Three grower co-ops have asked us for help. They can't find enough pickers for raised-bed strawberries, so I want us to build a harvesting robot: an arm that picks, on its own small vehicle that drives itself down the aisle. We'd make 60 a year. The aisles are 700 mm wide, soft after rain, with slopes up to 20 % along the row. Keep the machine under 1.1 m long for the turns at the row ends, under 180 kg empty, and under 20 kPa average ground pressure so it doesn't rut. It should drive at 0.6 m/s or better. Picking one side per pass is fine.

The fruit hangs 400 to 800 mm above the aisle floor and 500 to 700 mm from the aisle's middle. Berries weigh up to 40 g on stalks 1.5 to 2 mm thick, often wet. Nothing may squeeze the fruit, and the shops want a bit of stalk left on. I need a berry in the crate every 10 seconds. The crate is the growers' own, 372 x 250 x 115 mm, 6 kg full, and it rides along. Off season they want to fit other tools, so give the arm an ISO 9409-1-50-4-M6 face and 5 kg capacity there at full stretch. They already own 48 V chargers and want four hours on a charge. Expect rain, dust and splashed mud, so IP54 for the electrics. One attendant walks with it, who must be able to stop it from anywhere in the row, and to free a trapped person alone with the drive power dead.

We're a small machine builder. Any tool has to pay for itself within three years, and two fitters do all the assembly. Aim for 25,000 euros in parts and labour per machine.

The designer's answer:

**What the aisle and the fruit ask for**

I size the carrier for 186 kg: the 180 kg limit plus a full crate, or 1,825 N. On a 20 % slope that needs 358 N, and soft soil adds perhaps a tenth of the weight, 182 N. The arm has two hard cases: 5 kg at the flange with the arm stretched level, and fruit laid in the far corner of the crate.

**Tracks, because of the soil**

Four wheels 100 mm wide, each with about 100 mm of footprint, would press 1,825 / 0.04 = 46 kPa. Two rubber tracks 100 mm wide with 680 mm on the ground press 1,825 / 0.136 = 13.4 kPa. The tracks win.

Tracks have to skid to turn. With friction of 0.7 the ground resists with 0.7 × 1,825 × 0.68 / 4 = 217 N·m. Over the 432 mm between track centres that is 503 N a side, plus 91 N of rolling drag. The 18-tooth sprocket at 40 mm pitch has a pitch radius of 115 mm, so a turn takes 68 N·m and a straight climb 31 N·m per side. A 400 W motor on a 40:1 right-angle gearbox gives 45 N·m continuously and 120 N·m at peak. Turns therefore run above the continuous rating and must stay short.

**Where the crate goes**

Beside the arm the deck offers 225 mm between foot and edge, and the crate needs 250. On the deck behind the foot, the crate's rim would stand at 515 mm. The shoulder joint sweeps 242 mm round J1 and hangs down to 485 mm, so the crate could only start behind that sweep. It would end at 492 mm, and the 243 mm of deck left are too short for a control box 340 mm deep. The crate therefore rides on the lid of the control box, behind the arm.

This sets the links. With the finger tips pointing down, 30 mm above the rim at the far corner, the wrist axis is about 760 mm from the shoulder. Links of 427 and 357 mm reach 784. The farthest, highest fruit needs only about 540 mm with the tool 43° below level. At that angle near, low fruit would need the elbow folded too far. The carrier stops short of it instead, and the arm reaches obliquely ahead. Turning the tool straight down is no way out, since the fingers would then lie along the stalk and could not cut it.

**Six axes from two joints**

One joint size throughout would mean one set of patterns and spares. But a large joint weighs about 5 kg and a small one 2. Large ones at J5 and J6 would add some 50 N·m at the shoulder, which has no such margin. So J1 to J3 are large and J4 to J6 small, and all six are built alike: frameless motor, 100:1 strain wave gear, crossed roller bearing, spring-applied brake and two encoders.

- The large motor gives (1.8 − 0.05) × 100 × 0.8 = 140 N·m, with 200 at peak. At 3,000 rpm the joint turns 180°/s.
- J2 holds an estimated 135 N·m stretched with tool and 5 kg. Its brake holds 2.5 × 100 = 250.
- J3 needs about 55 N·m. J1 needs no holding torque on level ground and about 27 N·m on the slope.
- The small joints give 28 N·m, 54 at peak. J4 needs about 14 with 5 kg at the flange, J5 about 8, J6 less.

At J1 the output bearing takes the arm's whole tilting moment, so the large output flange has a 7 mm floor and a hub that flares into it.

Every joint meets its neighbour in the same kind of seam: a spigot in a socket, a clocking pin and radial screws under an elastic band. In a large seam 20 M4 screws clamp with 2.9 kN each. With a third lost in closing the play, friction of 0.25 at 50 mm radius carries 480 N·m, nearly twice the brake.

**Making 360 joints a year**

Housings, foot and links are sand cast in A356-T6, then bored and drilled. Die-casting tools would not pay back on 540 housings of a size in three years, and milling from solid would turn most of the stock into chips. Sand casting asks for walls of 4 mm or more and stock on the bored faces. The gear's pilot and the front rotor bearing's seat are cut in one set-up, since they centre the gear. The joint caps are moulded in PC-ABS: whether a simple mould pays back on 540 of each size in three years isn't shown until it is quoted. Flanges, shafts and carriers are turned.

**Hull and running gear**

The hull is 3 mm S235, laser cut, bent and welded, 300 mm wide between the tracks. A 12 mm plate bolted between its sides takes the arm's foot; it is thick enough for M6 threads in its edges. The 140 mm wide battery slides out at the rear between gearboxes that stand 154 mm apart. Each idler slides 45 mm to tension or free its track. The belly has six 10 mm drains, so battery and gearmotors are bought sealed to IP65.

**Cutting without touching the berry**

Soft fingers or a suction cup would press on the fruit. Instead two thin steel fingers close on the stalk. A blade on one cuts against an acetal anvil on the other, and rubber pads below the cut keep hold of the stalk. Pad and shim leave at least 4.5 mm of it on the berry. Two blades sliding past each other would need a fine gap kept in mud; an anvil needs none. The gripper gives 40 to 50 N, shared by two jaws. I estimate that the pads take 4 N of a jaw's 20 on a 2 mm stalk and leave the rest for the cut. A berry weighs 0.4 N. The jaws open to 25 mm for the approach.

**Cables**

Power and bus run from board to board through the joints' hollow shafts. The wrist camera's 5 mm cable cannot join them: a small joint's lined bore is 7 mm and already holds two 2.6 mm strands and a signal lead. It runs outside, and crosses the elbow in a clip on the elbow's axis. The price is that software must keep J1 and J3 to J6 within its slack.

**Stopping and freeing**

A rear button and the attendant's radio stop both make the motors brake, then open two contactors in series, and all brakes fall in. A separate 24 V battery, a selector and a hold-to-run button lift one joint's brake, or one track's, without drive power. The fingers pick about 700 mm ahead of the box's rear, too far from a button fixed there. It therefore sits in a hand-held unit on 2.5 m of cable, which a reel on the box winds up.

With both tracks free on the 20 % slope the carrier would roll, as 358 N pull against 182 N of drag, and pushing it back up takes 540 N, too much for one person. With one track held, the slope turns the carrier with only 358 × 0.216 = 77 N·m, against the ground's 217. A hand crank, clipped to the deck beside the box, reaches either gearmotor's shaft through a plugged hole in the deck. Uphill the free track then needs (217 + 77) / 0.432 + 91 = 772 N, or 89 N·m at the sprocket. With a tenth lost in the gears that is 2.5 N·m at the crank, or 36 N on its 70 mm throw, and each turn moves the track 18 mm. But under half the weight a track grips with only 0.7 × 1,825 / 2 = 639 N, so uphill it slips before the carrier turns. Downhill it needs (217 − 77) / 0.432 + 91 = 415 N, which it can grip. A spring lifts the crank off the shaft when it is let go, so that a restart cannot whirl it round.

**Assembly and service**

Each joint is built and run in on the bench. The hull gets its drives, wheels and tracks, then shelf, deck and box. Shoulder and upper arm are joined on the bench, where a driver reaches round the seams, and set on the foot; the other joints follow outward. The trunk is plugged into each board before its cap goes on. Later a joint opens by its badge and three screws, and the battery comes out after six hatch screws and two of its own.

**Check against the brief**

- Aisle 700 mm: met, 612 mm over the arm's cable loop, with the arm turned in. That leaves the steering only about 40 mm a side, which has to be tried on soft soil.
- Length 1.1 m: met, 986 mm from shoulder cap to track.
- Mass 180 kg: estimated at 140 to 160 kg. To be weighed.
- Ground pressure: met on average, 13.4 kPa of the 20 allowed, at 186 kg. Peaks under the road wheels are higher.
- Speed and slope: met by calculation, 0.7 m/s against 0.6, at 350°/s of the sprocket.
- Fruit window and crate: the far, high fruit is met by geometry, and so is the crate's far corner, with only some 20 mm of reach in hand. Near, low fruit and leaves in the way are to be tested.
- 5 kg at the flange: to be tested. The estimate leaves J2 only 4 % in hand, and it rests on masses not yet weighed. Above 140 N·m the links must be lightened. The face follows ISO 9409-1-50-4-M6, with four M6 threads on a 50 mm circle.
- Berry every 10 s: the planned cycle adds up to 7 s. To be tested.
- Wet stalks and clean cuts: to be tested.
- Four hours: 48 V × 40 Ah allows 480 W on average. To be tested. The growers must tell us whether their 48 V chargers suit a lithium pack.
- IP54: to be tested. The cameras' USB plugs are the weakest place, and need sealed covers that aren't in the model yet.
- Stop and release: both are provided, the release by the hand-held button, a selector that lifts one brake at a time, and the crank, which takes 36 N by calculation. Uphill on the 20 % slope freeing is missed: the cranked track slips, as it needs 772 N and grips with 639. The crank must drive both tracks with both brakes lifted, which takes 540 / 2 = 270 N a track; the model has no such shaft or selector position yet. To be tested are the radio's range, whether the crank then moves the carrier uphill there, and whether one person can hold the button and still reach the arm or turn the crank.
- 25,000 euros: not costed. Shared joints, sand castings, folded sheet and printed brackets serve it, but the parts must be quoted before release.
- Two fitters: not shown. For 60 machines a year each must build 30, so the hours have to be timed on the first.

Two more trade-offs. The box stands inside the shoulder's sweep, so J1 cannot turn fully round, and the camera's cable lets the elbow fold only one way; the robot therefore picks one side per pass. And the wrist camera sees the finger tips only just, over the gripper and between its open jaws; the blade behind them is hidden. If trials show that this is too little to aim by, the camera post must be taller.

design.py (build123d, millimetres) builds the pieces and their assembly, and ends with product, the parts list, where each made piece names the folder of its shop programs. Its other words: bodies: what moves as one, the first standing still; joins: how the copies of a body hold; joints: a tree, each at 0 in the pose drawn; after: joints that move first; holds_by: the pair that keeps a setting, or hand, or load; loose: taken away before the rest moves; stops: copies that meet at the end of a range; couples: gears, screws, belts and cables; cables: drawn only; order: each copy with the way it comes from, and how far; show: about six seconds of the product at work; carries: the load of its use; yearly: how many are made in a year; spec: the ratings, loads, sizes and flows of such a product; drives: what moves each axis; tools: tool points with their payload; unit: two parts of one bought reducer or screw. Part 1 of 5:

FILE: design.py
"""Strawberry harvester: a six-axis arm with a stalk-cutting gripper on a tracked carrier."""

from functools import cache
from math import asin, atan2, cos, degrees, hypot, pi, radians, sin, tan

from build123d import *


# ---------------------------------------------------------------- screws and fits
PITCH = {2.5: 0.45, 3: 0.5, 4: 0.7, 5: 0.8, 6: 1, 8: 1.25, 10: 1.5, 16: 2}
TAP_DRILL = {2.5: 2.05, 3: 2.5, 4: 3.3, 5: 4.2, 6: 5, 8: 6.8, 10: 8.5, 16: 14}
CLEAR = {2.5: 2.9, 3: 3.4, 4: 4.5, 5: 5.5, 6: 6.6, 8: 9, 10: 11, 16: 17}
CLINCH = {3: (4.2, 6.3, 1.5), 4: (5.4, 7.9, 2), 5: (6.4, 8.7, 2), 6: (8.7, 11, 4)}  # self-clinching nuts, for the threads in sheet: hole, body, height
POSTS = {3: (5.5, 8, 8), 6: (10, 10, 12)}  # hexagon spacers: across flats, stud, depth of thread
SLIP, BOND, PRESS, LEAD = 0.04, 0.06, 0.03, 0.5  # play of a pilot and of a bonded seat; interference of a pin; lead-in chamfer
SPIGOT_SLIP, SEAT_SLIP = 0.04, 0.03  # mean play of a seam's spigot and of the brake seat (H7/g6); their bores are finished with a boring head, and both halves are gauged
GEAR_SLIP, CLOSE_SLIP = 0.01, 0.02  # play of the pilots that centre a strain wave gear; and of an encoder ring and the wave generator's hub
SEAT_GRIP, SHAFT_GRIP = 0.015, 0.01  # interference of a bearing in its seat, or on its shaft (k5); only one ring of a bearing is pressed
EDGE_BREAK = 0.3  # on the cut edges of sheet that a hand meets; machined, and left out of the solids
COUNTERBORE, LOW_HEAD = {3: 6, 4: 7.5}, {3: (5.5, 2, 2), 4: (7, 2.8, 2.5)}  # DIN 7984: the head's diameter and height, and its key

# ---------------------------------------------------------------- arm: links, and the pose in which it picks
SHOULDER_Z, UPPER_ARM, FOREARM, WRIST_Y, FLANGE_T = 147, 427, 357, 141, 105
LEAN, HANG, WRIST_RISE = 7.5, 29.5, 46.5  # upper arm from upright, forearm from plumb, J5 above level
RATIO = 100

# Every seam has a spigot in a socket, a clocking pin, and radial low-head screws on milled flats, under an elastic band. The screws clamp the two walls together, with 2.9 kN each (M4) or 1.6 (M3),
# of which a third at most closes the play: friction then carries 480 N m in a large seam and 105 in a small one, twice what the brakes hold
SEAM_GAP, SPIGOT_L, REBATE_L, REBATE_T, BAND_T, BAND_W = 0.5, 11, 9.5, 1.5, 2.3, 9
LINK_SPIGOT_L = SPIGOT_L - 0.3  # a link seats on its shoulder alone, and its spigot stays off the socket's floor
SEAM_SCREW_Z, SEAM_SCREW_L, SEAM_SINK, SEAM_POCKET_R, SINK_D = 5.25, 10, 0.1, 2.5, 6.72
PIN_D, PIN_L, PIN_OUT, NOTCH_W, NOTCH_H, NOTCH_L = 3, 6, 1.5, 3.1, 2.6, 7.5
# inside both sizes of joint, along the axis from the neck's centre line
WEB_FRONT, WEB_BACK, SPLINE_PILOT, RECESS, CARRIER_LIP, GEAR_SINK = 16, 1, 2, 2.5, 3, 3
ROTOR_BEARING_W, TUBE_BEARING_W, WAVE_GAP = 7, 4, 1.5
# The front rotor bearing holds rotor and cam both ways: a cap nips its outer ring against a shoulder, and the cam's hub lies against its inner ring. The rear one floats on a wave spring
FRONT_BEARING, BEARING_CAP_T, BEARING_NIP, BEARING_CAP_SCREWS, BEARING_CAP_SCREW_L = 2.5, 4.2, 0.1, 4, 10
CAM_HUB = FRONT_BEARING + ROTOR_BEARING_W
STACK_FRONT, SEAT_T, BRAKE_T, BRAKE_EAR = -3.5, 8, 14, 3
POST_LOW, POST_HIGH, POST_ANGLES, SEAT_SCREWS, SCALLOP = 18, 15, (0, 120, 240), 4, 9
BOARD_T, RETAINER_T, FLAT, TUBE_FLAT = 1.6, 1.5, 0.7, 0.3
TUBE_LEAD = 0.3  # chamfer of the clamp disc's bore; it leaves the cable tube's shoulder a flat seat
RING_T, RING_GAP, RING_SCREW_L, TUBE_TURN = 5, 1.4, 8, 60  # an encoder ring stands 0.5 off its reader; the tube's flat is turned so that a key reaches the set screw
CAP_WALL, DISH, BADGE_T, GASKET_T, GASKET_GAP = 2.4, 2, 0.8, 3, 2  # the foam gasket is squeezed by a third
CAN_D, LINER_T, LINER_LIP, LINER_GRIP = 2, 0.5, 1, 0.09  # the strand of signal cores; the PTFE liner of a cable tube, its flared mouth and its interference
# The pilots alone centre the gear. The output's torque goes through six screws and three coiled spring pins, which fit one way only and give way to the drilled holes' error;
# two more screws hold the cup on its bearing until the flange is on
OUT_SCREWS, OUT_DOWEL_ANGLES, CUP_SCREW_ANGLES, CUP_SCREW_SINK = 6, (30, 150, 210), (90, 270), 3.2
# The pins are tight in disc, cup and bearing; the flange slips over their ends, so no pressing force passes the rollers.
# Its screws' friction carries 240 N m (small: 70), more than the drive's peak, and the pins back it up
FLANGE_PIN_SLIP = 0.2


class Plug:
    """A keyed plug with a latch, and its right-angle socket: width, height, how far the plug stands out; and from the socket's mouth its body, first row of pins and end.
    Its holes in the board come in rows: how far behind the first row of pins, count, pitch, diameter."""

    def __init__(self, what, w, h, out, body, row, end, *rows):
        self.what, self.w, self.h, self.out, self.body, self.row, self.end, self.rows = what, w, h, out, body, row, end, rows
        self.latch, self.latch_w, self.latch_h = (0.3 * out, out + 0.4 * body), 0.4 * h, 1.35 * h


MEGA_FIT = Plug("Mega-Fit 2 x 4, 23 A a contact", 23.5, 12.6, 12, 14.8, 15.9, 22.7, (0, 4, 5.7, 1.8), (5.5, 4, 5.7, 1.8), (-7.3, 2, 17.1, 3))
MICRO_FIT = Plug("Micro-Fit 2 x 5, 7 A a contact", 19.2, 7.4, 8, 9.9, 8.9, 12.5, (0, 5, 3, 1), (3, 5, 3, 1), (-4.3, 2, 7.7, 3))
VH6, VH3 = [Plug(f"JST VH {ways}, 10 A a contact", 3.96 * ways, 8.5, 5, 11, 15, 15.6, (0, ways, 3.96, 1.7)) for ways in (6, 3)]
GH3, GH2 = [Plug(f"JST GH {ways}, 1 A a contact", w, 4.3, 3, 4.1, 4.3, 5) for ways, w in ((3, 7), (2, 5.8))]


class Lane:
    """A plug that lies along the rim, on top of a joint's board; x of its frame points into the plug, from its back.
    Its lead, of diameter d, runs straight and then bends down through a notch. A trunk has two such strands, one on the other."""

    def __init__(self, name, plug, angle, out, aside, d, run=0, strands=1):
        self.name, self.plug, self.d, self.run, self.strands = name, plug, d, run, strands
        self.at = Rot(0, 0, angle) * Pos(out, aside, BOARD_T) * Rot(0, 0, 90)
        self.bend = (2.6 + strands / 2) * d
        below = self.bend - plug.h / 2  # the bend's centre, from the board's top
        self.notch = [run + ((self.bend + s * strands * d / 2) ** 2 - (below - deep) ** 2) ** 0.5 + s for s, deep in ((-1, 0), (1, BOARD_T))]


class Joint:
    """Sizes of one size of joint. Its axis is z, with the output toward +z; its neck points along +x."""

    def __init__(self, **sizes):
        self.__dict__.update(sizes, sizes=sizes)
        self.mouth = self.out - SEAM_GAP
        self.flange_back = self.out - 7
        self.roller_front = self.flange_back - self.gear_screw + GEAR_SINK - 1
        self.roller_back = self.roller_front - self.roller_w
        self.spline_front = WEB_FRONT + self.spline_w
        self.shaft_tip = self.spline_front - self.tube_seal[2] - 0.5
        self.disc_front = self.roller_back - self.cup_boss
        self.stack_back = STACK_FRONT - self.stack
        self.seat_front = self.stack_back - self.winding - 4
        self.seat_back = self.seat_front - SEAT_T
        self.bearing_front = self.seat_front + 2  # of the rear rotor bearing
        self.board_front = self.seat_back - BRAKE_EAR - POST_LOW
        self.board_back = self.board_front - BOARD_T
        self.shaft_end = self.board_front + RING_GAP
        self.tube_seat = self.shaft_end + RING_T  # of the tube's bearing, clear of the motor ring's set screw
        self.tube_end = self.board_back - RING_GAP - RING_T
        self.retainer_front = self.board_back - POST_HIGH
        self.dish_floor = -self.cap + DISH + BADGE_T
        self.rebate_r = self.neck_r - REBATE_T
        self.seam_seat = self.rebate_r - SEAM_SINK - LOW_HEAD[self.seam_screw][1]
        self.seam_angles = [(k + 0.5) * 360 / self.seam_screws for k in range(self.seam_screws)]
        self.gear_dowel_z = self.spline_front - 1.5 - 4 * self.gear_screw
        self.trunk_d, self.lead_d = self.lanes["neck"].d, self.lanes["motor"].d


LARGE = Joint(
    name="Large", out=68, neck=76, cap=92, r=62, mouth_r=58, neck_r=57, blend=8, seam=-52, slant=18, cap_r=59.5, rim=9, dish_r=38,
    wall=5, spigot=100, seam_screw=4, seam_screws=20, cap_screw_l=12, seal=110, seal_w=6, floor=7, hub_flare=3, flat_x=48,
    spline=85, spline_w=10, spline_pilot=67, cup=63, cup_boss=3, gear_pcd=75, gear_screw=4, gear_screws=16, gear_screw_l=50,  # size 25 gear
    roller=85, roller_w=15, roller_race=63, roller_bore=25, out_pcd=36, out_screw=6, out_screw_l=35, disc=48, disc_t=8, dowel=5, dowel_hole=5.1, dowel_in=5, dowel_l=30, dowel_pcd=39, cup_screw_l=20,
    stator=85, stator_bore=50, stack=25, winding=4, shaft=25, bearing=37, shaft_bore=18, tube=15, tube_bore=12, tube_bearing=21,
    cam_seal=(28, 35, 4), tube_seal=(16, 22, 3), bearing_cap_pcd=50, poles=(2, 1.5), crown=15, slot=7.5,
    seat=106, seat_pcd=96, seat_screw=4, seat_screw_l=16, brake=76, lining=53, post_pcd=66, motor_ring=44.5, output_ring=35, board=106, lead_r=36, lead_angle=88, loop=14,
    lanes={"neck": Lane("Large trunk", MEGA_FIT, 60, 32, -8, 4, 15, 2), "neck signal": Lane("Large signal", GH3, 60, 48, -6, CAN_D),
           "tube": Lane("Large trunk", MEGA_FIT, 180, 32, -8, 4, 0, 2), "tube signal": Lane("Large signal", GH3, 180, 48, -6, CAN_D),
           "motor": Lane("Large motor", VH6, 300, 32.5, -4, 4), "brake": Lane("Large brake", GH2, 108, 47.5, -2, 1.5)})
SMALL = Joint(
    name="Small", out=59, neck=57, cap=82, r=43, mouth_r=40.5, neck_r=39.5, blend=8, seam=-33, slant=26, cap_r=39.5, rim=5, dish_r=29.5,
    wall=4, spigot=66, seam_screw=3, seam_screws=12, cap_screw_l=16, seal=74, seal_w=5, floor=6, hub_flare=0, flat_x=35,
    spline=60, spline_w=6.5, spline_pilot=48, cup=44, cup_boss=2.5, gear_pcd=54, gear_screw=3, gear_screws=12, gear_screw_l=40,  # size 17 gear
    roller=62, roller_w=12, roller_race=44, roller_bore=16, out_pcd=24, out_screw=4, out_screw_l=30, disc=33, disc_t=6, dowel=3, dowel_hole=3.1, dowel_in=3.5, dowel_l=24, dowel_pcd=26, cup_screw_l=16,
    stator=60, stator_bore=36, stack=13, winding=3, shaft=20, bearing=32, shaft_bore=13, tube=10, tube_bore=8, tube_bearing=15,
    cam_seal=(22, 28, 4), tube_seal=(11, 17, 4), bearing_cap_pcd=39, poles=(1.5, 1.28), crown=13.5, slot=4.6,
    seat=75, seat_pcd=68, seat_screw=3, seat_screw_l=14, brake=42, lining=35, post_pcd=50, motor_ring=35, output_ring=30, board=73, lead_r=26, lead_angle=98, loop=10,
    lanes={"neck": Lane("Small trunk", MICRO_FIT, 60, 25.2, -6.5, 2.6, 7, 2), "tube": Lane("Small trunk", MICRO_FIT, 180, 25.2, -6.5, 2.6, 0, 2),
           "motor": Lane("Small motor", VH3, 300, 24, -11, 3), "brake": Lane("Small brake", GH2, 108, 31.7, -2, 1.5)})
# The elbow is a large joint with a board of its own, which feeds the wrist's thinner trunk through a fuse and a small socket
WRIST_FEED = Lane("Small trunk", MICRO_FIT, 180, 32, -8, SMALL.trunk_d, 0, 2)
ELBOW_JOINT = Joint(**LARGE.sizes | {"name": "Elbow", "lanes": {key: lane for key, lane in LARGE.lanes.items() if key != "tube signal"} | {"tube": WRIST_FEED}})
LARGE.kinds, SMALL.kinds = [LARGE, LARGE, ELBOW_JOINT], [SMALL] * 3

UPPER_Y = LARGE.out + LARGE.neck  # the upper arm stands this far before J1
FORE_Y = WRIST_Y - SMALL.out - SMALL.neck
ELBOW_DROP = LARGE.neck - FORE_Y  # from the forearm's centre line to its socket's face
TUBE_L, WAIST_R, LINK_WALL = UPPER_ARM - 2 * LARGE.neck, 42.5, 5.5
FORE_END, FORE_ROOT_R, FORE_WAIST, FORE_WAIST_R, ELBOW_TOP = FOREARM - SMALL.neck, 44, 170, 35, 50
FOOT_H, FOOT_R, FOOT_PCD, FOOT_SEAT, FOOT_POCKET, FOOT_BORE = SHOULDER_Z - LARGE.out, 75, 132, 12, 16, 102
BOSS_X, BOSS_Z, BOSS_W, BOSS_H, SOCKET_HOLE, SOCKET_PITCH = 77, 20, 50, 36, 22, 30  # cut-out and screws of a size 3A bulkhead housing
ISO_D, ISO_PCD, ISO_RECESS, ISO_PIN, ISO_BOSS = 63, 50, 31.5, 6, 6  # ISO 9409-1-50-4-M6; the m6 dowel is pushed into its H7 hole, and the adapter shuts it in
HEAD_L, HEAD_ROOM, IO_Z = FLANGE_T - SMALL.out, 30, 21
IO_PITCH, IO_SEAT, IO_FACE = 1, 15, SMALL.neck_r - 1  # an M8 x 1 panel socket (IEC 61076-2-104), and the spot face for its sealing ring
CLIP_T, CLIP_W, CLIP_REACH, CLIP_TURN = 1.2, 9.5, 10, 30  # the P-clip that holds the camera's cable on the elbow's axis

# ---------------------------------------------------------------- tool: t along J6 from J5's axis, u above J6
ADAPTER_D, ADAPTER_T, ADAPTER_SKIRT, STEM, STEM_SLOT, STEM_END = 78, 17, 5, 20, 3, 272
STEM_START = FLANGE_T + ADAPTER_T - STEM_SLOT
CLAMP_T, CLAMP_L, CLAMP_W, CLAMP_LOW, CLAMP_SCREWS, STEM_SCREWS = 197, 42, 44, 20, (28, 32), 20
GRIP_T, GRIP_L, GRIP_NOSE, GRIP_U, GRIP_H, GRIP_W = 156, 125, 45, 18, 32, 56
JAW_W, JAW_H, JAW_OUT, JAW_Y, STROKE, OPEN = 12, 14, 3, 8, 12.5, 6  # each jaw's middle when shut, its travel, and how far it stands open
HOLDER_L, HOLDER_H, FINGER_U, FINGER_T, FINGER_W, TIP_T = 20, 26, 16, 3, 12, 396
FINGER_START = GRIP_T + GRIP_L + JAW_OUT + 1
FINGER_L, FINGER_HOLES, FINGER_GAP = TIP_T - FINGER_START, (6, 14), 2
# The blade cuts against the middle of a plastic anvil's edge, and stops the jaws; their guides have travel to spare.
# Under the cut the stalk is pinched between two pads of solid rubber. They lie flush with the cut and press on the stalk alone, so the rest of the jaws' force goes to the blade.
BLADE_L, BLADE_W, BLADE_T, BLADE_PITCH, BLADE_Y, BLADE_BEVEL, SHIM_T, ANVIL_T, JAW_SPARE = 26, 11, 0.8, 14, 7.5, 20, 1.5, 3, 0.5
NOSE_L, NOSE_BACK, RAMP = 15, 0.5, (4.5, 2)  # the V of the tips ends just behind the edges, whose slanted fronts carry it on
BLADE_X, BLADE_HOLE, PAD_L, PAD_T = FINGER_L - NOSE_L - BLADE_L / 2, BLADE_Y - FINGER_GAP, BLADE_L, 4
CAMERA, CAMERA_PITCH, CAMERA_CABLE, EYE_U, EYE_T, POST_T, SADDLE_ANGLE = (90, 25, 25), 45, 5, 88, 119, 14, 25
USB_NOSE, USB_H, USB_W, USB_L = (2.4, 8.25, 6.65), 9, 12, 28  # the shell of a USB Type-C plug; its angled moulding, and how far from the shell its cable leaves

# ---------------------------------------------------------------- carrier
DECK_Z, DECK_W, FOLD_Y, DECK_REAR, PLATE_T, BEND_R = 400, 600, -162, 735, 3, 3
APRON_L, APRON_ANGLE, WINDOW_W, WINDOW_L, WINDOW_R, TAIL_L = 102, 55, 240, 84, 14, 30
SCREW_X, APRON_SCREWS, DECK_SCREWS, PANEL_T, LABEL = 130, (16, 90), (-100, 600, 690), 2, (120, 78, 0.5)
HULL_W, HULL_LOW, HULL_FRONT, HULL_REAR, HULL_BEVEL, HULL_LIP = 300, 80, -210, 715, (80, 35), 33
HULL_TOP, HULL_IN = DECK_Z - PLATE_T, HULL_W / 2 - PLATE_T
ARM_PLATE_L, ARM_PLATE_T, ARM_PLATE_SCREWS, ARM_PLATE_WINDOW, ARM_PLATE_WAIST = 220, 12, (-75, 0, 75), (40, 50), 160
TRACK_X, TRACK_W, LINK, TEETH, STRAIGHT_LINKS, IDLER_Y = 216, 100, 40, 18, 17, -65
TRACK_IN, TRACK_T, BAR_H, BLOCK_H, BLOCK_W, BLOCK_PITCH = 110, 14, 4, 7, 15, 26
HORN_X, HORN_W, HORN_H, POCKET, TOOTH_H = 32, 10, 14, (12, 20, 8), 7
AXLE_Z = TRACK_IN + TRACK_T + BAR_H + BLOCK_H
DRIVE_Y = IDLER_Y + STRAIGHT_LINKS * LINK
WHEEL_D, WHEEL_W, WHEEL_YS = 72, 50, (110, 220, 330, 440)
IDLER_HUB, IDLER_RIM, IDLER_WEB, IDLER_HOLES = 58, 8, 8, (6, 52, 132)
WHEEL_Z = AXLE_Z - TRACK_IN + WHEEL_D / 2
FRAME_T, FRAME_SCREWS, FRAME_SCREW_Z, FRAME_WINDOWS = 8, (165, 330, 495), (108, 168), ((122, 50), (247.5, 125), (412.5, 125))
IDLER_AHEAD, IDLER_BACK = 15, 30  # the idler's travel: slid back, it gives 60 of slack, and the track's horns need 44 to pass over it
IDLER_SLOT, IDLER_SLOT_Y = IDLER_AHEAD + IDLER_BACK, IDLER_Y + (IDLER_BACK - IDLER_AHEAD) / 2
SLOT_COVER = (120, 36, 2)  # it slides with the idler's axle, and shuts the hull's slot over all its travel
DRAIN_D, DRAIN_X, DRAIN_YS = 10, 110, (-105, 250, 660)  # in the belly's floor, so that no water stands in it on any slope
FRAME_X = HULL_W / 2 + FRAME_T
COLLAR_D, AXLE_D, AXLE_THREAD, AXLE_HEX, WHEEL_BEARING, IDLER_NUT = 34, 20, 32, (17, 10), (20, 42, 12), (40, 16, 70)
COLLAR_L = TRACK_X - WHEEL_W / 2 + 1 - FRAME_X
BLOCK, BLOCK_Y, BLOCK_SCREWS, TENSION_L = (30, 25, 56), IDLER_Y + TRACK_IN + IDLER_BACK, 34, 160  # behind the idler's rim, where a spanner reaches screw and nut
DRIVE_BEARING, DRIVE_PCD, DRIVE_PILOT, BEARING_XS, HUB_X = (25, 47, 12), 76, 56, (-6, 17), 40  # from the frame's outer face
SPROCKET_T, SPROCKET_PCD, SPROCKET_PILOT, HUB_L, GEARBOX = 10, 70, 40, 32, (90, 70)
KEYS = ((6, 6, 40, 20, -45), (8, 7, 28, 25, 56))  # DIN 6885: width, height, length, shaft, place
# One crank turns either gearmotor through the deck, with its arm above the box's lid; it rides in two clips beside the box
CRANK, CRANK_HEX, CRANK_HOLE, CRANK_NOTCH = (14, 380, 70, 90), 8, 20, 26  # diameter, length, throw and grip; the notch is in the hull's lip
CRANK_AT, CRANK_RISE, CRANK_YS = (270, 245), 12, (300, 540)
GUARD_POST, GUARD_YS, GUARD_ZS = 100, (75, 478), (94, 175)
GUARD_R, GUARD_NIP_R, GUARD_NIP = TRACK_IN - 25, TRACK_IN - 6, 45  # it leaves the track room to sag and to ride over clods, and comes close only at the sprocket
# The battery slides out between the gearmotors and through a hatch in the hull's rear
BATTERY, BATTERY_Y, BATTERY_EAR, BATTERY_SCREW_X, SHELF_H, SHELF_FOOT = (140, 400, 220), 410, 20, 55, 52, 32
# Two rails on the shelf, flared where they end before the gearmotors, lead the slots in its front ear onto the shoulder screws
RAIL, RAIL_Y, RAIL_PLAY, RAIL_FLARE, RAIL_PITCH = (18, 365, 8), -32, 0.5, (10, 60), 130
HATCH, HATCH_Z, HATCH_LAP, HATCH_SCREWS = (160, 228), 246, (25, 10), (186, 100)  # it squeezes a foam gasket

# ---------------------------------------------------------------- control box and crate
BOX_W, BOX_H, BOX_FRONT, BOX_D, BOX_T, LID_SKIRT, LID_PLAY = 456, 280, 226, 340, 1.5, 22, 2.5
BOX_Y, WALL_H, BOX_FLANGE = BOX_FRONT + BOX_D / 2, BOX_H - BOX_T - GASKET_GAP, 12  # the walls end in a flange, on which the lid squeezes a foam gasket
SKIRT_FACE = LID_PLAY + BOX_T
HINGE_X, HINGE, HINGE_HOLES, HINGE_PIN, LID_OPEN = 105, (40, 36), (22, 10), SKIRT_FACE + 3.2, 90
LATCH_X, LATCH_Z, LATCH_REACH, LATCH_PIN, LATCH_PITCH, LATCH_BASE_T, HANDLE_Y, HANDLE = 190, 236, 32, 5, 30, 4.5, 140, (96, 32)  # at the rear
ENTRIES = ((182, 55, 20), (152, 70, 20), (152, 40, 20))  # glands in the front wall: x, height, thread. The cameras' moulded plugs pass theirs, whose seals are split
BOX_SCREWS, DAMPERS, DAMPER_H, DAMPER_STUD, TRAY, WAY_D, WAY_XY = (420, 260), (2 * SCREW_X, 250), 15, 15, (416, 300, 3), 30, (95, 15)
STOP_AT, ISOLATOR_AT, CHARGE_AT, RESET_AT, AERIAL_ENTRY = (150, 200), (70, 200), (0, 200), (0, 130), (190, 45, 16)  # in the rear wall
RELEASE_AT, SELECTOR_AT = (-65, 85), (-125, 85)  # the brake release, in the rear wall
REEL, REEL_XY, REEL_SCREW, HELD, HELD_XY = (84, 32), (25, -27), (-27, -27), (36, 90, 26), (24, 58)  # its cable's reel, off the neck in the wall, and the hand-held button beside it
REEL_BOLT = (RELEASE_AT[0] + REEL_SCREW[0], RELEASE_AT[1] + REEL_SCREW[1])
FAN_AT, OUTLET_AT, FAN, FAN_PITCH, HOOD = (-110, 165), (105, 95), 80, 71.5, (105, 12)  # the only openings for air, each behind a louvred filter
DRIVER, DRIVER_EAR, DRIVER_Z = (75, 130, 35), 16, 185  # a track's driver, on each side wall
STAY_AT = (200, -40)  # where each wire stay is screwed to the lid
AERIAL, AERIAL_XY = (68, 36), (-264, 322)  # the radio stop's, on the deck beside the box
UNITS = {  # on the tray: width, depth, height, x, y
    "Arm controller": (170, 90, 60, -120, -57), "Vision computer": (130, 90, 60, -140, 55), "Network switch": (60, 90, 28, 0, -57),
    "Converter 24 V": (46, 90, 30, -48, 55), "Converter 12 V": (46, 90, 30, 2, 55), "Safety relay": (23, 80, 100, 82, -60), "Radio stop": (30, 80, 70, 50, -60),
    "Fuse holder": (26, 60, 30, 90, 88), "Supply fuses": (36, 70, 30, 48, 65), "Drive fuses": (44, 56, 30, 182, -75), "Charge diode": (22, 50, 28, 196, 100),
    "Return bar": (50, 44, 25, 125, -72), "Contactor": (44, 44, 55, 160, 70), "Release battery": (34, 110, 60, -35, 131)}
ACROSS = ("Release battery",)  # these lie across the tray
CONTACTOR_PITCH, UNIT_EAR, TRAY_Z = 72, 10, DECK_Z + BOX_T + DAMPER_H
CRATE, CRATE_Y, CRATE_RIBS, CRATE_FOOT, BUMPER = (372, 250, 115), 362, 45, 10, (10, 3)
NAV_X, NAV_Y, NAV_Z, NAV_SCREWS = -15, -113, 24, (60, -35)  # the steering camera's back, and its bracket's screws

MIN = (Align.CENTER, Align.CENTER, Align.MIN)
CUT = Mode.SUBTRACT


# ================================================================ drawing aids
def polar(r, angle, z=0):
    return Vector(r * cos(radians(angle)), r * sin(radians(angle)), z)


def circle_of(d, count, start=0):
    return [tuple(polar(d / 2, start + k * 360 / count))[:2] for k in range(count)]


def corners(w, d):
    return [(x * w / 2, y * d / 2) for x in (-1, 1) for y in (-1, 1)]


def frame(origin, x, z):
    return Plane(origin, x_dir=x, z_dir=z).location


def broken(points):
    """A polygon whose corners (a, b, chamfer) are chamfered."""
    out = []
    for before, here, after in zip(points[-1:] + points[:-1], points, points[1:] + points[:1]):
        p = Vector(*here[:2])
        out += [p + (Vector(*q[:2]) - p).normalized() * here[2] for q in (before, after)] if len(here) > 2 else [p]
    return [(round(p.X, 4), round(p.Y, 4)) for p in out]


def outline(points, plane=Plane.XY):
    """A sketch through corners (a, b) or (a, b, radius)."""
    with BuildSketch(plane) as sketch:
        with BuildLine():
            Polyline(*[p[:2] for p in points], close=True)
        make_face()
        for radius in {p[2] for p in points if len(p) > 2}:
            spots = [Vector(*p[:2]) for p in points if p[2:] == (radius,)]
            fillet([v for v in sketch.vertices() if any((Vector(v) - s).length < 1e-4 for s in spots)], radius)
    return sketch.sketch


def turn(points, mode=Mode.ADD, at=Location()):
    """Revolves a half section (radius, z, chamfer) about the z axis of a frame."""
    plane = Plane(at)
    revolve(at * outline(broken(points), Plane.XZ), axis=Axis(plane.origin, plane.z_dir), mode=mode)


def ring(inner, outer, z0, z1, mode=Mode.ADD, at=Location()):
    turn([(inner / 2, z0), (outer / 2, z0), (outer / 2, z1), (inner / 2, z1)], mode, at)


def block(x, y, z, mode=Mode.ADD):
    with Locations((min(x), min(y), min(z))):
        Box(abs(x[1] - x[0]), abs(y[1] - y[0]), abs(z[1] - z[0]), align=Align.MIN, mode=mode)


def strip(points, t, r):
    """The corners of a bent sheet's section: it lies to the left of its outer line, bent with inner radius r."""
    line = [Vector(*p) for p in points]
    ways = [(b - a).normalized() for a, b in zip(line, line[1:])]
    near, far = [], []
    for k, p in enumerate(line):
        a, b = ways[max(k - 1, 0)], ways[min(k, len(ways) - 1)]
        q = p + Vector(-a.Y - b.Y, a.X + b.X) * t / (1 + a.dot(b))
        radii = [(), ()] if k in (0, len(ways)) else [(r + t,), (r,)][:: 1 if a.cross(b).Z > 0 else -1]
        near.append((p.X, p.Y, *radii[0]))
        far.append((q.X, q.Y, *radii[1]))
    return near + far[::-1]


class Holes:
    """A set of like holes. Each goes in along -z of its place: plain (d), tapped (m, to tap deep) or reamed, with a countersink or not.
    Blind holes end in the drill's point; a fine thread has its pitch."""

    def __init__(self, places, depth, d=None, m=None, tap=None, sink=None, ream=False, blind=False, pitch=None, on=Location()):
        self.places = [on * (p if isinstance(p, Location) else Pos(*p)) for p in places]
        self.depth, self.m, self.tap, self.sink, self.ream, self.pitch = depth, m, tap, sink, ream, pitch
        self.d, self.blind = d or (m - pitch if pitch else TAP_DRILL[m]), blind or bool(tap)


def drill(*sets):
    for holes in sets:
        r, core = (holes.m or holes.d) / 2, holes.d / 2
        mouth = [(holes.sink / 2, 1), (holes.sink / 2, 0), (r, r - holes.sink / 2)] if holes.sink else [(r, 1)]
        bottom = [(r, -holes.tap), (core, -holes.tap), (core, -holes.depth)] if holes.tap else [(r, -holes.depth)]
        with BuildPart() as tool:
            turn([(0, 1), *mouth, *bottom, (0, -holes.depth - 0.3 * holes.d * holes.blind)])
        add([place * Rot(0, 0, 30) * tool.part for place in holes.places], mode=CUT)


def top(z):
    return Pos(0, 0, z)


def under(z):
    """A face that looks toward -z; x stays."""
    return frame((0, 0, z), (1, 0, 0), (0, 0, -1))


def radial(r, angle, z):
    return frame(polar(r, angle, z), (0, 0, 1), polar(1, angle))


# ================================================================ standard parts
def key_socket(af, z, depth):
    with BuildSketch(Plane.XY.offset(z)) as hexagon:
        RegularPolygon(af / 2, 6, major_radius=False)
    extrude(hexagon.sketch, -depth, mode=CUT)


def hexagon_bar(af, z0, z1):
    with BuildSketch(Plane.XY.offset(z0)) as hexagon:
        RegularPolygon(af / 2, 6, major_radius=False)
    extrude(hexagon.sketch, z1 - z0)


@cache
def make_cap_screw(m, length):  # ISO 4762
    head, af = {3: (5.5, 2.5), 4: (7, 3), 5: (8.5, 4), 6: (10, 5), 8: (13, 6)}[m]
    with BuildPart() as screw:
        turn([(0, -length), (m / 2, -length), (m / 2, 0), (head / 2, 0), (head / 2, m, m / 10), (0, m)])
        key_socket(af, m, 0.55 * m)
    return screw.part


@cache
def make_low_screw(m, length):  # DIN 7984
    head, high, af = LOW_HEAD[m]
    with BuildPart() as screw:
        turn([(0, -length), (m / 2, -length), (m / 2, 0), (head / 2, 0), (head / 2, high, m / 10), (0, high)])
        key_socket(af, high, 0.75 * high)
    return screw.part


@cache
def make_button_screw(m, length):  # ISO 7380
    head, high, af = {2.5: (4.7, 1.4, 1.5), 3: (5.7, 1.65, 2), 4: (7.6, 2.2, 2.5), 5: (9.5, 2.75, 3), 6: (10.5, 3.3, 4), 8: (14, 4.4, 5)}[m]
    with BuildPart() as screw:
        with BuildSketch(Plane.XZ):
            with BuildLine():
                Polyline((0.23 * head, high), (0, high), (0, -length), (m / 2, -length), (m / 2, 0), (head / 2, 0), (head / 2, 0.15 * high))
                RadiusArc((0.23 * head, high), (head / 2, 0.15 * high), 0.6 * head)
            make_face()
        revolve(axis=Axis.Z)
        key_socket(af, high, 0.6 * high)
    return screw.part


@cache
def make_sunk_screw(length):  # ISO 10642 M3
    with BuildPart() as screw:
        turn([(0, -length), (1.5, -length), (1.5, 1.5 - SINK_D / 2), (SINK_D / 2, 0), (0, 0)])
        key_socket(2, 0, 1.1)
    return screw.part


@cache
def make_set_screw(length):  # ISO 4026 M3
    with BuildPart() as screw:
        turn([(0, -length), (1.5, -length, 0.4), (1.5, 0), (0, 0)])
        key_socket(1.5, 0, 2)
    return screw.part


def make_hex_bolt(length):  # ISO 4017 M10
    with BuildPart() as bolt:
        hexagon_bar(16, 0, 6.4)
        ring(0, 10, -length, 0)
    return bolt.part


@cache
def make_nut(m):
    af, high, collar = {4: (7, 3.2, 5), 6: (10, 5.2, 0), 10: (16, 8.4, 0), 16: (24, 14.8, 19.6)}[m]
    with BuildPart() as nut:
        hexagon_bar(af, 0, high)
        if collar:
            turn([(0, high), (0.47 * af, high), (0.47 * af, collar, 0.07 * af), (0, collar)])
        ring(0, m, 0, max(high, collar), CUT)
    return nut.part


@cache
def make_clinch_nut(m):
    hole, body, high = CLINCH[m]
    with BuildPart() as nut:
        turn([(m / 2, -0.9), (hole / 2, -0.9), (hole / 2, 0), (body / 2, 0), (body / 2, high), (m / 2, high)])
    return nut.part


def clinch_holes(places, m, t, on=Location()):
    """Holes for clinch nuts, whose bodies stand on the face that the places lie in."""
    return Holes(places, t, d=CLINCH[m][0], on=on)


def make_shoulder_screw():  # DIN 923 M6 x 4
    with BuildPart() as screw:
        turn([(0, -9), (3, -9), (3, 0), (4, 0), (4, 4), (6.5, 4), (6.5, 7.1, 0.5), (0, 7.1)])
        block((-0.8, 0.8), (-7, 7), (5.5, 7.1), CUT)
    return screw.part


@cache
def make_grommet(hole, grip, wall, lip):
    r = hole / 2
    with BuildPart() as grommet:
        turn([(r - wall, -lip), (r + lip, -lip), (r + lip, 0), (r, 0), (r, grip), (r + lip, grip), (r + lip, grip + lip), (r - wall, grip + lip)])
    return grommet.part


@cache
def make_washer(bore, outer, thick):  # also wave washers, drawn flat
    with BuildPart() as washer:
        ring(bore, outer, 0, thick)
    return washer.part


def make_circlip():  # DIN 471 20
    with BuildPart() as clip:
        with BuildSketch():
            with Locations((-0.6, 0)):
                Circle(11.5)
            with Locations((10.4, 0)):
                RectangleRounded(5.4, 10, 1.5)
            Circle(9.5, mode=CUT)
            with Locations((12, 0)):
                Rectangle(8, 2, mode=CUT)
            with Locations((11.2, -3), (11.2, 3)):
                Circle(1, mode=CUT)
        extrude(amount=1.2)
    return clip.part


@cache
def make_dowel(d, length):  # ISO 2338
    with BuildPart() as dowel:
        turn([(0, 0), (d / 2, 0, d / 10), (d / 2, length, d / 10), (0, length)])
    return dowel.part


@cache
def make_diamond_pin(d, length, head):
    """A locating pin whose head is relieved along x, and bears only on two lands across it."""
    with BuildPart() as pin:
        add(make_dowel(d, length))
        for s in (-1, 1):
            with BuildSketch(Plane.XY.offset(length)):
                add(outline([(s * d / 8, -d / 2), (s * d, -d / 2), (s * d, d / 2), (s * d / 8, d / 2), (s * d / 3, 0)]))
            extrude(amount=-head, mode=CUT)
    return pin.part


@cache
def make_spring_pin(hole, length):  # ISO 8748, as fitted; its coils are drawn as one wall
    r = (hole + PRESS) / 2
    with BuildPart() as pin:
        turn([(0.55 * r, 0), (r, 0, hole / 10), (r, length, hole / 10), (0.55 * r, length)])
    return pin.part


@cache
def make_bearing_ring(bore, outer, width, inner):
    r = (bore + 0.32 * (outer - bore)) / 2 + 0.04 * (not inner)
    balls = [(r, 0), (r, 0.4 * width), (r + 0.6, 0.4 * width + 0.02 * inner), (r + 0.6, 0.6 * width - 0.02 * inner), (r, 0.6 * width), (r, width)]
    seat = (bore if inner else outer) / 2
    with BuildPart() as race:
        turn([*balls, (seat, width, 0.3), (seat, 0, 0.3)])
    return race.part


@cache
def make_lip_seal(bore, outer, width):
    """Its open side, which faces the grease, lies on z = 0."""
    r, big = bore / 2, outer / 2
    t = min((big - r) / 4, 1)
    with BuildPart() as seal:
        turn([(big, 0, 0.3), (big, width), (r + 0.8 * t, width), (r, width / 2), (r + 0.5 * t, t), (r + 1.5 * t, t), (r + 1.7 * t, width - 1.2 * t), (big - 1.2 * t, width - 1.2 * t), (big - 1.2 * t, 0)])
    return seal.part


@cache
def make_post(length, m=3):  # male-female hexagon spacer
    af, stud, deep = POSTS[m]
    with BuildPart() as post:
        hexagon_bar(af, 0, length)
        ring(0, m, -stud, 0)
        ring(0, m, length - deep, length, CUT)
    return post.part


# ================================================================ seams
def socket_holes(j, at):
    return Holes([radial(j.seam_seat, a, SEAM_SCREW_Z) for a in j.seam_angles], j.seam_seat - j.spigot / 2 + 0.5, d=CLEAR[j.seam_screw], on=at)


def spigot_holes(j, at):
    r = j.spigot / 2
    return [Holes([radial(r, a, SEAM_SCREW_Z) for a in j.seam_angles], 8, m=j.seam_screw, on=at), Holes([radial(r, 0, SEAM_SCREW_Z)], 8, d=PIN_D - PRESS, ream=True, on=at)]


def cut_socket(j, at):
    """Faces a neck, bores its socket and cuts the band's rebate, the pin's notch and the screws' seats; z of the frame points into the socket."""
    r, big = j.spigot / 2, j.neck_r + 4
    turn([(0, -8), (big, -8), (big, REBATE_L), (j.rebate_r, REBATE_L), (j.rebate_r, 0), (r, 0, LEAD), (r, SPIGOT_L), (0, SPIGOT_L)], CUT, at)
    with BuildSketch(Plane(at)) as notch:
        SlotCenterPoint((r - 2, 0), (r + NOTCH_H - NOTCH_W / 2, 0), NOTCH_W)
    extrude(notch.sketch, NOTCH_L, mode=CUT)
    with BuildSketch(Plane(at)) as seats:
        with PolarLocations(j.seam_seat + 2 * SEAM_POCKET_R, j.seam_screws, j.seam_angles[0]):
            RectangleRounded(4 * SEAM_POCKET_R, LOW_HEAD[j.seam_screw][0] + 2 * SEAM_POCKET_R, SEAM_POCKET_R)
    extrude(seats.sketch, REBATE_L, mode=CUT)


def seam_screws(j, at):
    return [at * radial(j.seam_seat, a, SEAM_SCREW_Z) for a in j.seam_angles]


def seam_pin(j, at):
    return at * radial(j.spigot / 2 + PIN_OUT - PIN_L, 0, SEAM_SCREW_Z)


@cache
def make_band(j):
    """As cut: its bore is 1.6 under the rebate, whose two shoulders keep it in place."""
    with BuildPart() as band:
        ring(2 * (j.neck_r - BAND_T), 2 * j.neck_r, 0, BAND_W)
    return band.part


# ================================================================ joint: housing and cap
def neck_frame(j):
    return frame((j.neck, 0, 0), (0, 0, 1), (-1, 0, 0))


def seam_plane(j, offset=0):
    """The slanted face between housing and cap; it looks toward the housing."""
    s, c = sin(radians(j.slant)), cos(radians(j.slant))
    return Plane((0, 0, j.seam), x_dir=(c, 0, -s), z_dir=(s, 0, c)).offset(offset)


@cache
def housing_skin(j):
    """Barrel and neck with their blend, a little longer than the housing."""
    with BuildPart() as skin:
        with BuildSketch(Plane.XZ):
            with BuildLine():
                Polyline((-j.mouth_r + 0.5, j.out + 4), (0, j.out + 4), (0, -j.cap - 15), (-j.r, -j.cap - 15))
                Bezier((-j.r, -j.cap - 15), (-j.r, -j.cap / 2), (-j.r, 0), (-j.r, j.out / 2), (-j.mouth_r + 0.5, j.out + 4))
            make_face()
        revolve(axis=Axis.Z)
        with BuildSketch(Plane.YZ.rotated((90, 0, 0))):
            Circle(j.neck_r)
        extrude(amount=j.neck + 4)
        fillet(skin.edges(Select.NEW).filter_by(GeomType.BSPLINE), j.blend)
    return skin.part


@cache
def housing_room(j, stock=0):
    """What the core leaves hollow: the barrel and the neck, less the motor's seat and the web. Machined faces keep their stock."""
    inner, throat, shoulder = j.r - j.wall, j.spigot / 2 + 2, j.spigot / 2 - 4
    with BuildPart() as seat:
        turn([(j.shaft / 2 + 1, WEB_BACK - stock), (j.stator / 2 - 3.5, WEB_BACK - stock), (j.stator / 2 - 3.5, j.seat_front - stock), (j.seat / 2, j.seat_front - stock),
              (j.seat / 2, j.seat_front + 8), (inner + 1, j.seat_front + 10), (inner + 1, WEB_FRONT - 1), (j.spline / 2 + 3, WEB_FRONT - 1),
              (j.spline / 2 + 2, WEB_FRONT + stock), (j.spline_pilot / 2 - 2, WEB_FRONT + stock), (j.spline_pilot / 2 - 3, CAM_HUB + stock), (j.shaft / 2 + 1, CAM_HUB + stock)])
        block((j.flat_x, j.r + 5), (-j.r, j.r), (-j.cap, j.out), CUT)
    with BuildPart() as room:
        turn([(0, -j.cap - 20), (inner, -j.cap - 20), (inner, WEB_FRONT + 8), (throat, j.out - 12), (throat, j.out + 25), (0, j.out + 25)])
        turn([(0, -25), (shoulder, -25), (shoulder, SPIGOT_L + 3), (j.neck_r - j.wall - 0.5, SPIGOT_L + 8), (j.neck_r - j.wall - 0.5, j.neck - 5), (0, j.neck - 5)], at=neck_frame(j))
        add(seat.part, mode=CUT)
    return room.part


def gear_dowel(j):
    """One diamond pin between the gear's screws keeps its rigid ring from turning, and leaves the centring to its pilot; x points outward."""
    return Rot(0, 0, 180 / j.gear_screws) * Pos(j.gear_pcd / 2, 0)


def bearing_cap_screws(j):
    return circle_of(j.bearing_cap_pcd, BEARING_CAP_SCREWS, 45)


def housing_holes(j):
    gear = j.gear_screw_l - (j.roller_front - GEAR_SINK - WEB_FRONT) + 1.1
    seat, floor = j.seat_screw_l - SEAT_T + 1.5, CAM_HUB - BEARING_NIP
    return [Holes(circle_of(j.gear_pcd, j.gear_screws), gear + 1.5, m=j.gear_screw, tap=gear, on=top(WEB_FRONT)),
            Holes([gear_dowel(j)], WEB_FRONT - j.gear_dowel_z + 1.5, d=j.gear_screw - PRESS, ream=True, blind=True, on=top(WEB_FRONT)),
            Holes(bearing_cap_screws(j), floor - WEB_BACK + 0.5, m=3, on=top(floor)),
            Holes(circle_of(j.seat_pcd, SEAT_SCREWS, 45), seat + 2, m=j.seat_screw, tap=seat, on=under(j.seat_front))]


def housing_bores(j):
    """Bores from the output end, and from the cap end: diameter, mouth, floor, lead-in.
    The gear's pilot and the front bearing's seat are cut in one set-up, with the shaft's passage, on which the cap end is then centred."""
    floor = CAM_HUB - BEARING_NIP
    return ([(j.seal, j.mouth, j.mouth - j.seal_w, LEAD), (j.spline_pilot, WEB_FRONT, floor, LEAD), (j.bearing, floor, FRONT_BEARING, LEAD), (j.bearing - 3, FRONT_BEARING, WEB_BACK - 2, 0)],
            [(j.stator, j.seat_front, STACK_FRONT, LEAD), (j.stator - 3, STACK_FRONT, WEB_BACK, 0)])


def cut_bore(d, mouth, floor, lead):
    way = 1 if floor > mouth else -1
    turn([(0, mouth), *([(d / 2 + lead, mouth), (d / 2, mouth + way * lead)] if lead else [(d / 2, mouth)]), (d / 2, floor), (0, floor)], CUT)


@cache
def housing_casting(j, stock=0):
    with BuildPart() as casting:
        add(housing_skin(j))
        split(bisect_by=seam_plane(j), keep=Keep.TOP)
        ring(0, j.seat, j.seat_front - stock, WEB_BACK)  # the motor's seat stands out of the slanted face
        add(housing_room(j, stock), mode=CUT)
    return casting.part


@cache
def make_housing(j):
    with BuildPart() as housing:
        add(housing_casting(j))
        split(bisect_by=Plane.XY.offset(j.mouth), keep=Keep.BOTTOM)
        for bore in sum(housing_bores(j), []):
            cut_bore(*bore)
        cut_socket(j, neck_frame(j))
        drill(*housing_holes(j), socket_holes(j, neck_frame(j)))
    return housing.part


def cap_body(j, wall):
    with BuildPart() as body:
        with BuildSketch(seam_plane(j, -GASKET_GAP)):
            with Locations((GASKET_GAP * tan(radians(j.slant)), 0)):
                Ellipse((j.r - wall) / cos(radians(j.slant)), j.r - wall)
        with BuildSketch(Plane.XY.offset(-j.cap + wall)):
            Circle(j.cap_r - wall)
        loft(ruled=True)
        fillet(body.faces().sort_by(Axis.Z)[0].edges(), j.rim - wall)
    return body.part


def posts(j):
    return [tuple(polar(j.post_pcd / 2, a))[:2] for a in POST_ANGLES]


@cache
def make_cap(j):
    """Its screws go in dry: the plastic bears no locking compound."""
    crown, sink = j.retainer_front - RETAINER_T, SINK_D / 2 + 0.1
    with BuildPart() as cap:
        add(cap_body(j, 0))
        add(cap_body(j, CAP_WALL), mode=CUT)
        turn([(0, -j.cap + 1), (j.dish_r + 3.5, -j.cap + 1), (j.dish_r + 3.5, -j.cap + 3), (j.dish_r + 1.5, j.dish_floor + CAP_WALL), (0, j.dish_floor + CAP_WALL)])
        for x, y in posts(j):  # bosses
            turn([(0, j.dish_floor), (3.8, j.dish_floor), (3.5, crown), (0, crown)], at=Pos(x, y))
        turn([(0, -j.cap), (j.dish_r + DISH, -j.cap), (j.dish_r, -j.cap + DISH), (j.dish_r, j.dish_floor), (0, j.dish_floor)], CUT)
        for x, y in posts(j):  # countersunk holes, with draft
            turn([(0, j.dish_floor), (sink, j.dish_floor), (1.85, j.dish_floor + sink - 1.85), (CLEAR[3] / 2, crown), (0, crown)], CUT, Pos(x, y))
    return cap.part


@cache
def make_badge(j):
    """The self-adhesive disc in the cap's dish; it hides the screws, and is peeled off to reach them."""
    with BuildPart() as badge:
        Cylinder(j.dish_r - 0.3, BADGE_T, align=MIN)
    return badge.part


@cache
def make_gasket(j):
    with BuildPart() as gasket:
        with BuildSketch():
            Ellipse((j.r - 0.3) / cos(radians(j.slant)), j.r - 0.3)
            Ellipse((j.r - 3.8) / cos(radians(j.slant)), j.r - 3.8, mode=CUT)
        extrude(amount=GASKET_T)
    return gasket.part


# ================================================================ joint: turned pieces
def flange_profile(j):
    """Its floor takes the next link's tilting moment to the hub, whose flank flares into it in a large joint."""
    r, pilot, hub, tip = (j.spigot - SPIGOT_SLIP) / 2, (j.roller_bore - SLIP) / 2, j.roller_race / 2 - 2, j.out + SPIGOT_L
    return [(j.tube_bore / 2, j.roller_front - 3, LEAD), (pilot, j.roller_front - 3, LEAD), (pilot, j.roller_front), (hub, j.roller_front), (hub + j.hub_flare, j.flange_back),
            (r, j.flange_back, LEAD), (r, tip, 0.8), (j.spigot / 2 - 6, tip, LEAD), (j.spigot / 2 - 6, j.flange_back + j.floor), (j.tube_bore / 2, j.flange_back + j.floor, 1)]


def on_dowel_circle(j, angles):
    return [polar(j.dowel_pcd / 2, a) for a in angles]


def output_holes(j, z, depth, slip=0):
    """What passes cup, bearing and flange: the six screws, and the spring pins."""
    return [Holes(circle_of(j.out_pcd, OUT_SCREWS), depth, d=CLEAR[j.out_screw], on=top(z)),
            Holes(on_dowel_circle(j, OUT_DOWEL_ANGLES), depth, d=j.dowel_hole + slip, on=top(z))]


def flange_holes(j):
    return [*output_holes(j, j.flange_back + j.floor, j.floor + j.gear_screw + 1.5, FLANGE_PIN_SLIP), *spigot_holes(j, top(j.out))]


def carrier_profile(j):
    r, bore, front, back = j.roller / 2 + 2.5, j.cup / 2 + 1.5, j.roller_back + CARRIER_LIP, j.spline_front - CARRIER_LIP
    return [(j.spline / 2, back, LEAD), (r, back, LEAD), (r, front, LEAD), (j.roller / 2, front, LEAD), (j.roller / 2, j.roller_back), (bore, j.roller_back, LEAD),
            (bore, j.spline_front, LEAD), (j.spline / 2, j.spline_front)]


def carrier_holes(j):
    return [Holes(circle_of(j.gear_pcd, j.gear_screws), j.roller_back - j.spline_front + 0.5, d=CLEAR[j.gear_screw], on=top(j.roller_back))]


def disc_profile(j):
    """The tapped disc inside the cup: it clamps the cup's base and carries the cable tube."""
    back, pilot = j.disc_front - j.disc_t, (j.roller_bore - GEAR_SLIP) / 2
    return [(j.tube / 2, back, TUBE_LEAD), (j.disc / 2, back, LEAD), (j.disc / 2, j.disc_front, LEAD), (pilot, j.disc_front), (pilot, j.roller_back + 3, LEAD), (j.tube / 2, j.roller_back + 3)]


def disc_holes(j):
    through, face = j.disc_t + 0.5, top(j.disc_front)
    return [Holes(circle_of(j.out_pcd, OUT_SCREWS), through, m=j.out_screw, on=face), Holes(on_dowel_circle(j, CUP_SCREW_ANGLES), through, m=3, on=face),
            Holes(on_dowel_circle(j, OUT_DOWEL_ANGLES), j.dowel_in + 0.5, d=j.dowel_hole, blind=True, on=face)]


def tube_profile(j):
    """Its rear end floats in the bearing; a cone leads the lip of the cam's seal up onto its polished middle."""
    r, bore, back, tip, shoulder = j.tube / 2, j.tube_bore / 2, j.disc_front - j.disc_t, j.roller_back + 3, j.tube_seat + TUBE_BEARING_W + 0.5
    seat, bonded = r - GEAR_SLIP / 2, r - BOND / 2
    return [(bore, j.tube_end, 0.4), (seat, j.tube_end, 0.2), (seat, shoulder), (r + 0.5, shoulder + 1.5), (r + 0.5, back), (bonded, back), (bonded, tip, 0.3), (bore, tip)]

def shaft_profile(j):
    r, bore, tip, hub = j.shaft / 2, j.shaft_bore / 2, j.shaft_tip, j.shaft / 2 - 0.5
    rear, seat, relief = j.bearing_front - ROTOR_BEARING_W - 1, (j.tube_bearing - SEAT_GRIP) / 2, j.tube_bearing / 2 + 0.1
    journal = r + SHAFT_GRIP / 2
    return [(relief, j.shaft_end, 0.3), (hub, j.shaft_end, 0.3), (hub, rear), (journal, rear, 0.3), (journal, j.bearing_front), (r + 1.5, j.bearing_front, 0.3), (r + 1.5, STACK_FRONT),
            (r + 3, STACK_FRONT), (r + 3, WEB_BACK - 1.5), (r + 1.5, WEB_BACK - 1.5), (r + 1.5, FRONT_BEARING), (journal, FRONT_BEARING), (journal, CAM_HUB - 0.5, 0.3), (hub, CAM_HUB - 0.5), (hub, tip, LEAD),
            (bore, tip, LEAD), (bore, j.tube_seat + TUBE_BEARING_W), (seat, j.tube_seat + TUBE_BEARING_W), (seat, j.tube_seat), (relief, j.tube_seat - LEAD)]


def shaft_flats(j):
    """Flats that drive the cam, and the brake's hub and the encoder ring: from z, to z."""
    return [(CAM_HUB - 0.5, j.shaft_tip), (j.shaft_end, j.bearing_front - ROTOR_BEARING_W - 1)]


def bearing_cap_profile(j):
    """It is centred in the gear's pilot, and carries the seal that runs on the cam's hub. It is set in liquid gasket, as are the rigid ring and its carrier."""
    bore, rim, front = j.cam_seal[1] / 2, (j.spline_pilot - SLIP) / 2, CAM_HUB + BEARING_CAP_T
    return [(bore, CAM_HUB), (rim, CAM_HUB, LEAD), (rim, front, 0.3), (bore, front, LEAD)]


def bearing_cap_holes(j):
    return [Holes(bearing_cap_screws(j), BEARING_CAP_T + 0.5, d=CLEAR[3], sink=SINK_D, on=top(CAM_HUB + BEARING_CAP_T))]


def seat_profile(j):
    pilot, floor, nose = (j.stator - SEAT_SLIP) / 2, j.bearing_front - ROTOR_BEARING_W - WAVE_GAP, j.seat_front + RECESS
    return [(j.bearing / 2 - 3, j.seat_back, LEAD), (j.seat / 2, j.seat_back, LEAD), (j.seat / 2, j.seat_front), (pilot, j.seat_front), (pilot, nose, LEAD),
            (j.bearing / 2, nose, LEAD), (j.bearing / 2, floor), (j.bearing / 2 - 3, floor)]


def seat_holes(j):
    through, face = SEAT_T + RECESS + 0.5, under(j.seat_back)
    return [Holes(circle_of(j.seat_pcd, SEAT_SCREWS, 45), SEAT_T + 0.5, d=CLEAR[j.seat_screw], on=face), Holes(posts(j), through, m=3, on=face),
            Holes([polar(j.lead_r, -j.lead_angle)], through, d=j.lead_d + 2, on=face)]


def seat_flat(j):
    return j.stator / 2 + 1.5  # the neck's cable passes here


def turned_piece(profile, holes=()):
    with BuildPart() as piece:
        turn(profile)
        drill(*holes)
    return piece.part


@cache
def make_output_flange(j):
    return turned_piece(flange_profile(j), flange_holes(j))


@cache
def make_gear_carrier(j):
    return turned_piece(carrier_profile(j), carrier_holes(j))


@cache
def make_bearing_cap(j):
    return turned_piece(bearing_cap_profile(j), bearing_cap_holes(j))


@cache
def make_clamp_disc(j):
    return turned_piece(disc_profile(j), disc_holes(j))


@cache
def make_cable_tube(j):
    """The output's encoder ring sits on its flat and against the flat's end, so it goes back as it came off."""
    with BuildPart() as tube:
        turn(tube_profile(j))
        block((j.tube / 2 - TUBE_FLAT, j.tube), (-j.tube, j.tube), (j.tube_end, j.tube_end + RING_T), CUT)
    return tube.part


@cache
def make_rotor_shaft(j):
    with BuildPart() as shaft:
        turn(shaft_profile(j))
        for span in shaft_flats(j):
            block((j.shaft / 2 - 0.5 - FLAT, j.shaft), (-j.shaft, j.shaft), span, CUT)
    return shaft.part


@cache
def make_brake_seat(j):
    with BuildPart() as seat:
        turn(seat_profile(j))
        block((seat_flat(j), j.seat), (-j.seat, j.seat), (j.seat_back, j.seat_front), CUT)
        drill(*seat_holes(j))
    return seat.part


def board_blank(j):
    with BuildSketch() as blank:
        Circle(j.board / 2)
        Circle(j.tube / 2 + 1.5, mode=CUT)
        with Locations(*posts(j)):
            Circle(1.6, mode=CUT)
        for lane in (j.lanes[name] for name in ("neck", "motor", "brake")):  # a notch for each lead that comes from below
            near, far = lane.notch
            x, y, _ = (lane.at * Pos(-(near + far) / 2, 0)).position
            SlotCenterPoint((2 * x, 2 * y), (x, y), far - near, mode=CUT)
    return blank.sketch


@cache
def make_drive_board(j):
    with BuildPart() as board:
        extrude(board_blank(j), BOARD_T)
        drill(*[Holes([(lane.plug.out + lane.plug.row + behind, (k - (count - 1) / 2) * pitch) for k in range(count)], BOARD_T, d=d, on=lane.at)
                for lane in j.lanes.values() for behind, count, pitch, d in lane.plug.rows])
    return board.part


def loop_plan(j):
    """The trunk leaves the tube's plug on an arc, until it heads for the axis: how far it turns."""
    x, y, _ = (Pos(0, -j.loop) * j.lanes["tube"].at.inverse()).position
    far = hypot(x, y)
    return 180 - degrees(atan2(y, x) - asin(j.loop / far)), (far ** 2 - j.loop ** 2) ** 0.5


def on_loop(j, angle):
    """A frame on that arc, whose x heads along it."""
    return j.lanes["tube"].at * Pos(0, j.loop) * Rot(0, 0, 180 - angle) * Pos(0, j.loop)


@cache
def make_retainer(j):
    """It is laid over the cable's loop, whose crown its slot keeps in place while the tube turns under it. It is of acetal, so that the cores rub on no metal."""
    turned = loop_plan(j)[0]
    arc = [tuple(on_loop(j, turned - back).position)[:2] for back in (80, 40, 0)]
    with BuildPart() as retainer:
        with BuildSketch():
            Circle(j.post_pcd / 2 + 4.5)
            SlotArc(Edge.make_three_point_arc(*arc), j.slot, mode=CUT)
            SlotCenterPoint((arc[2][0] / 2, arc[2][1] / 2), arc[2], j.slot, mode=CUT)
            with Locations(*posts(j)):
                Circle(CLEAR[3] / 2, mode=CUT)
            for lane in j.lanes.values():  # a notch for each latch that stands higher than the posts
                if lane.plug.latch_h > POST_HIGH:
                    near, far = lane.plug.latch
                    with Locations(top(-BOARD_T) * lane.at * Pos((near + far) / 2, -lane.plug.latch_w)):
                        RectangleRounded(far - near + 3, 3 * lane.plug.latch_w + 2, 2, mode=CUT)
        extrude(amount=RETAINER_T)
    return retainer.part


# ================================================================ joint: bought parts
def make_flange_grommet(j):
    return make_grommet(j.tube_bore, j.flange_back + j.floor - j.roller_front + 3, 1, 1.5)


@cache
def make_tube_liner(j):
    """It lines the cable tube from end to end; the trunk bends over its flared mouth."""
    r, back, tip = (j.tube_bore + LINER_GRIP) / 2, j.tube_end - LINER_LIP, j.roller_back + 4
    bore = j.tube_bore / 2 - LINER_T
    with BuildPart() as liner:
        with BuildSketch(Plane.XZ):
            add(outline([(bore, back, 0.9), (r + 1, back), (r + 1, j.tube_end), (r, j.tube_end), (r, tip), (bore, tip)]))
        revolve(axis=Axis.Z)
    return liner.part


def make_lead_grommet(j):
    return make_grommet(j.lead_d + 2, SEAT_T + RECESS, 0.8, 1)


def lead_way(j):
    """Where the motor's lead passes the brake seat."""
    return Pos(polar(j.lead_r, j.lead_angle, j.seat_back))


def flatted_bore(d, flat, z0, z1, play):
    with BuildSketch(Plane.XY.offset(z0)) as bore:
        Circle((d + play) / 2)
        split(bisect_by=Plane.YZ.offset((d + play) / 2 - flat), keep=Keep.BOTTOM)
    extrude(bore.sketch, z1 - z0, mode=CUT)


@cache
def make_stator(j):
    with BuildPart() as stator:
        ring(j.stator_bore, j.stator - BOND, j.stack_back, STACK_FRONT)
        for z0, z1 in ((STACK_FRONT, STACK_FRONT + j.winding), (j.stack_back - j.winding, j.stack_back)):
            turn([(j.stator_bore / 2 + 1, z0), (j.stator / 2 - 2.5, z0), (j.stator / 2 - 2.5, z1), (j.stator_bore / 2 + 1, z1)])
    return stator.part


@cache
def make_rotor(j):
    with BuildPart() as rotor:
        ring(j.shaft + 3 + BOND, j.stator_bore - 1.2, j.stack_back, STACK_FRONT)
    return rotor.part


@cache
def make_circular_spline(j):
    with BuildPart() as spline:
        ring(j.cup + 0.2, j.spline - GEAR_SLIP, WEB_FRONT, j.spline_front)
        ring(j.cup + 0.2, j.spline_pilot - GEAR_SLIP, WEB_FRONT - SPLINE_PILOT, WEB_FRONT)
        drill(Holes(circle_of(j.gear_pcd, j.gear_screws), j.spline_w, d=CLEAR[j.gear_screw], on=top(j.spline_front)),
              Holes([gear_dowel(j)], j.spline_w, d=j.gear_screw + SLIP, on=top(j.spline_front)))
    return spline.part


@cache
def make_flexspline(j):
    r, boss, bore = j.cup / 2, j.disc / 2, j.roller_bore / 2
    with BuildPart() as cup:
        turn([(r - 0.8, WEB_FRONT - 1), (r, WEB_FRONT - 1), (r, j.disc_front + 0.8), (boss, j.disc_front + 0.8), (boss, j.roller_back), (bore, j.roller_back),
              (bore, j.disc_front), (r - 0.8, j.disc_front)])
        drill(*output_holes(j, j.roller_back, j.cup_boss), Holes(on_dowel_circle(j, CUP_SCREW_ANGLES), j.cup_boss, d=CLEAR[3], on=top(j.roller_back)))
    return cup.part
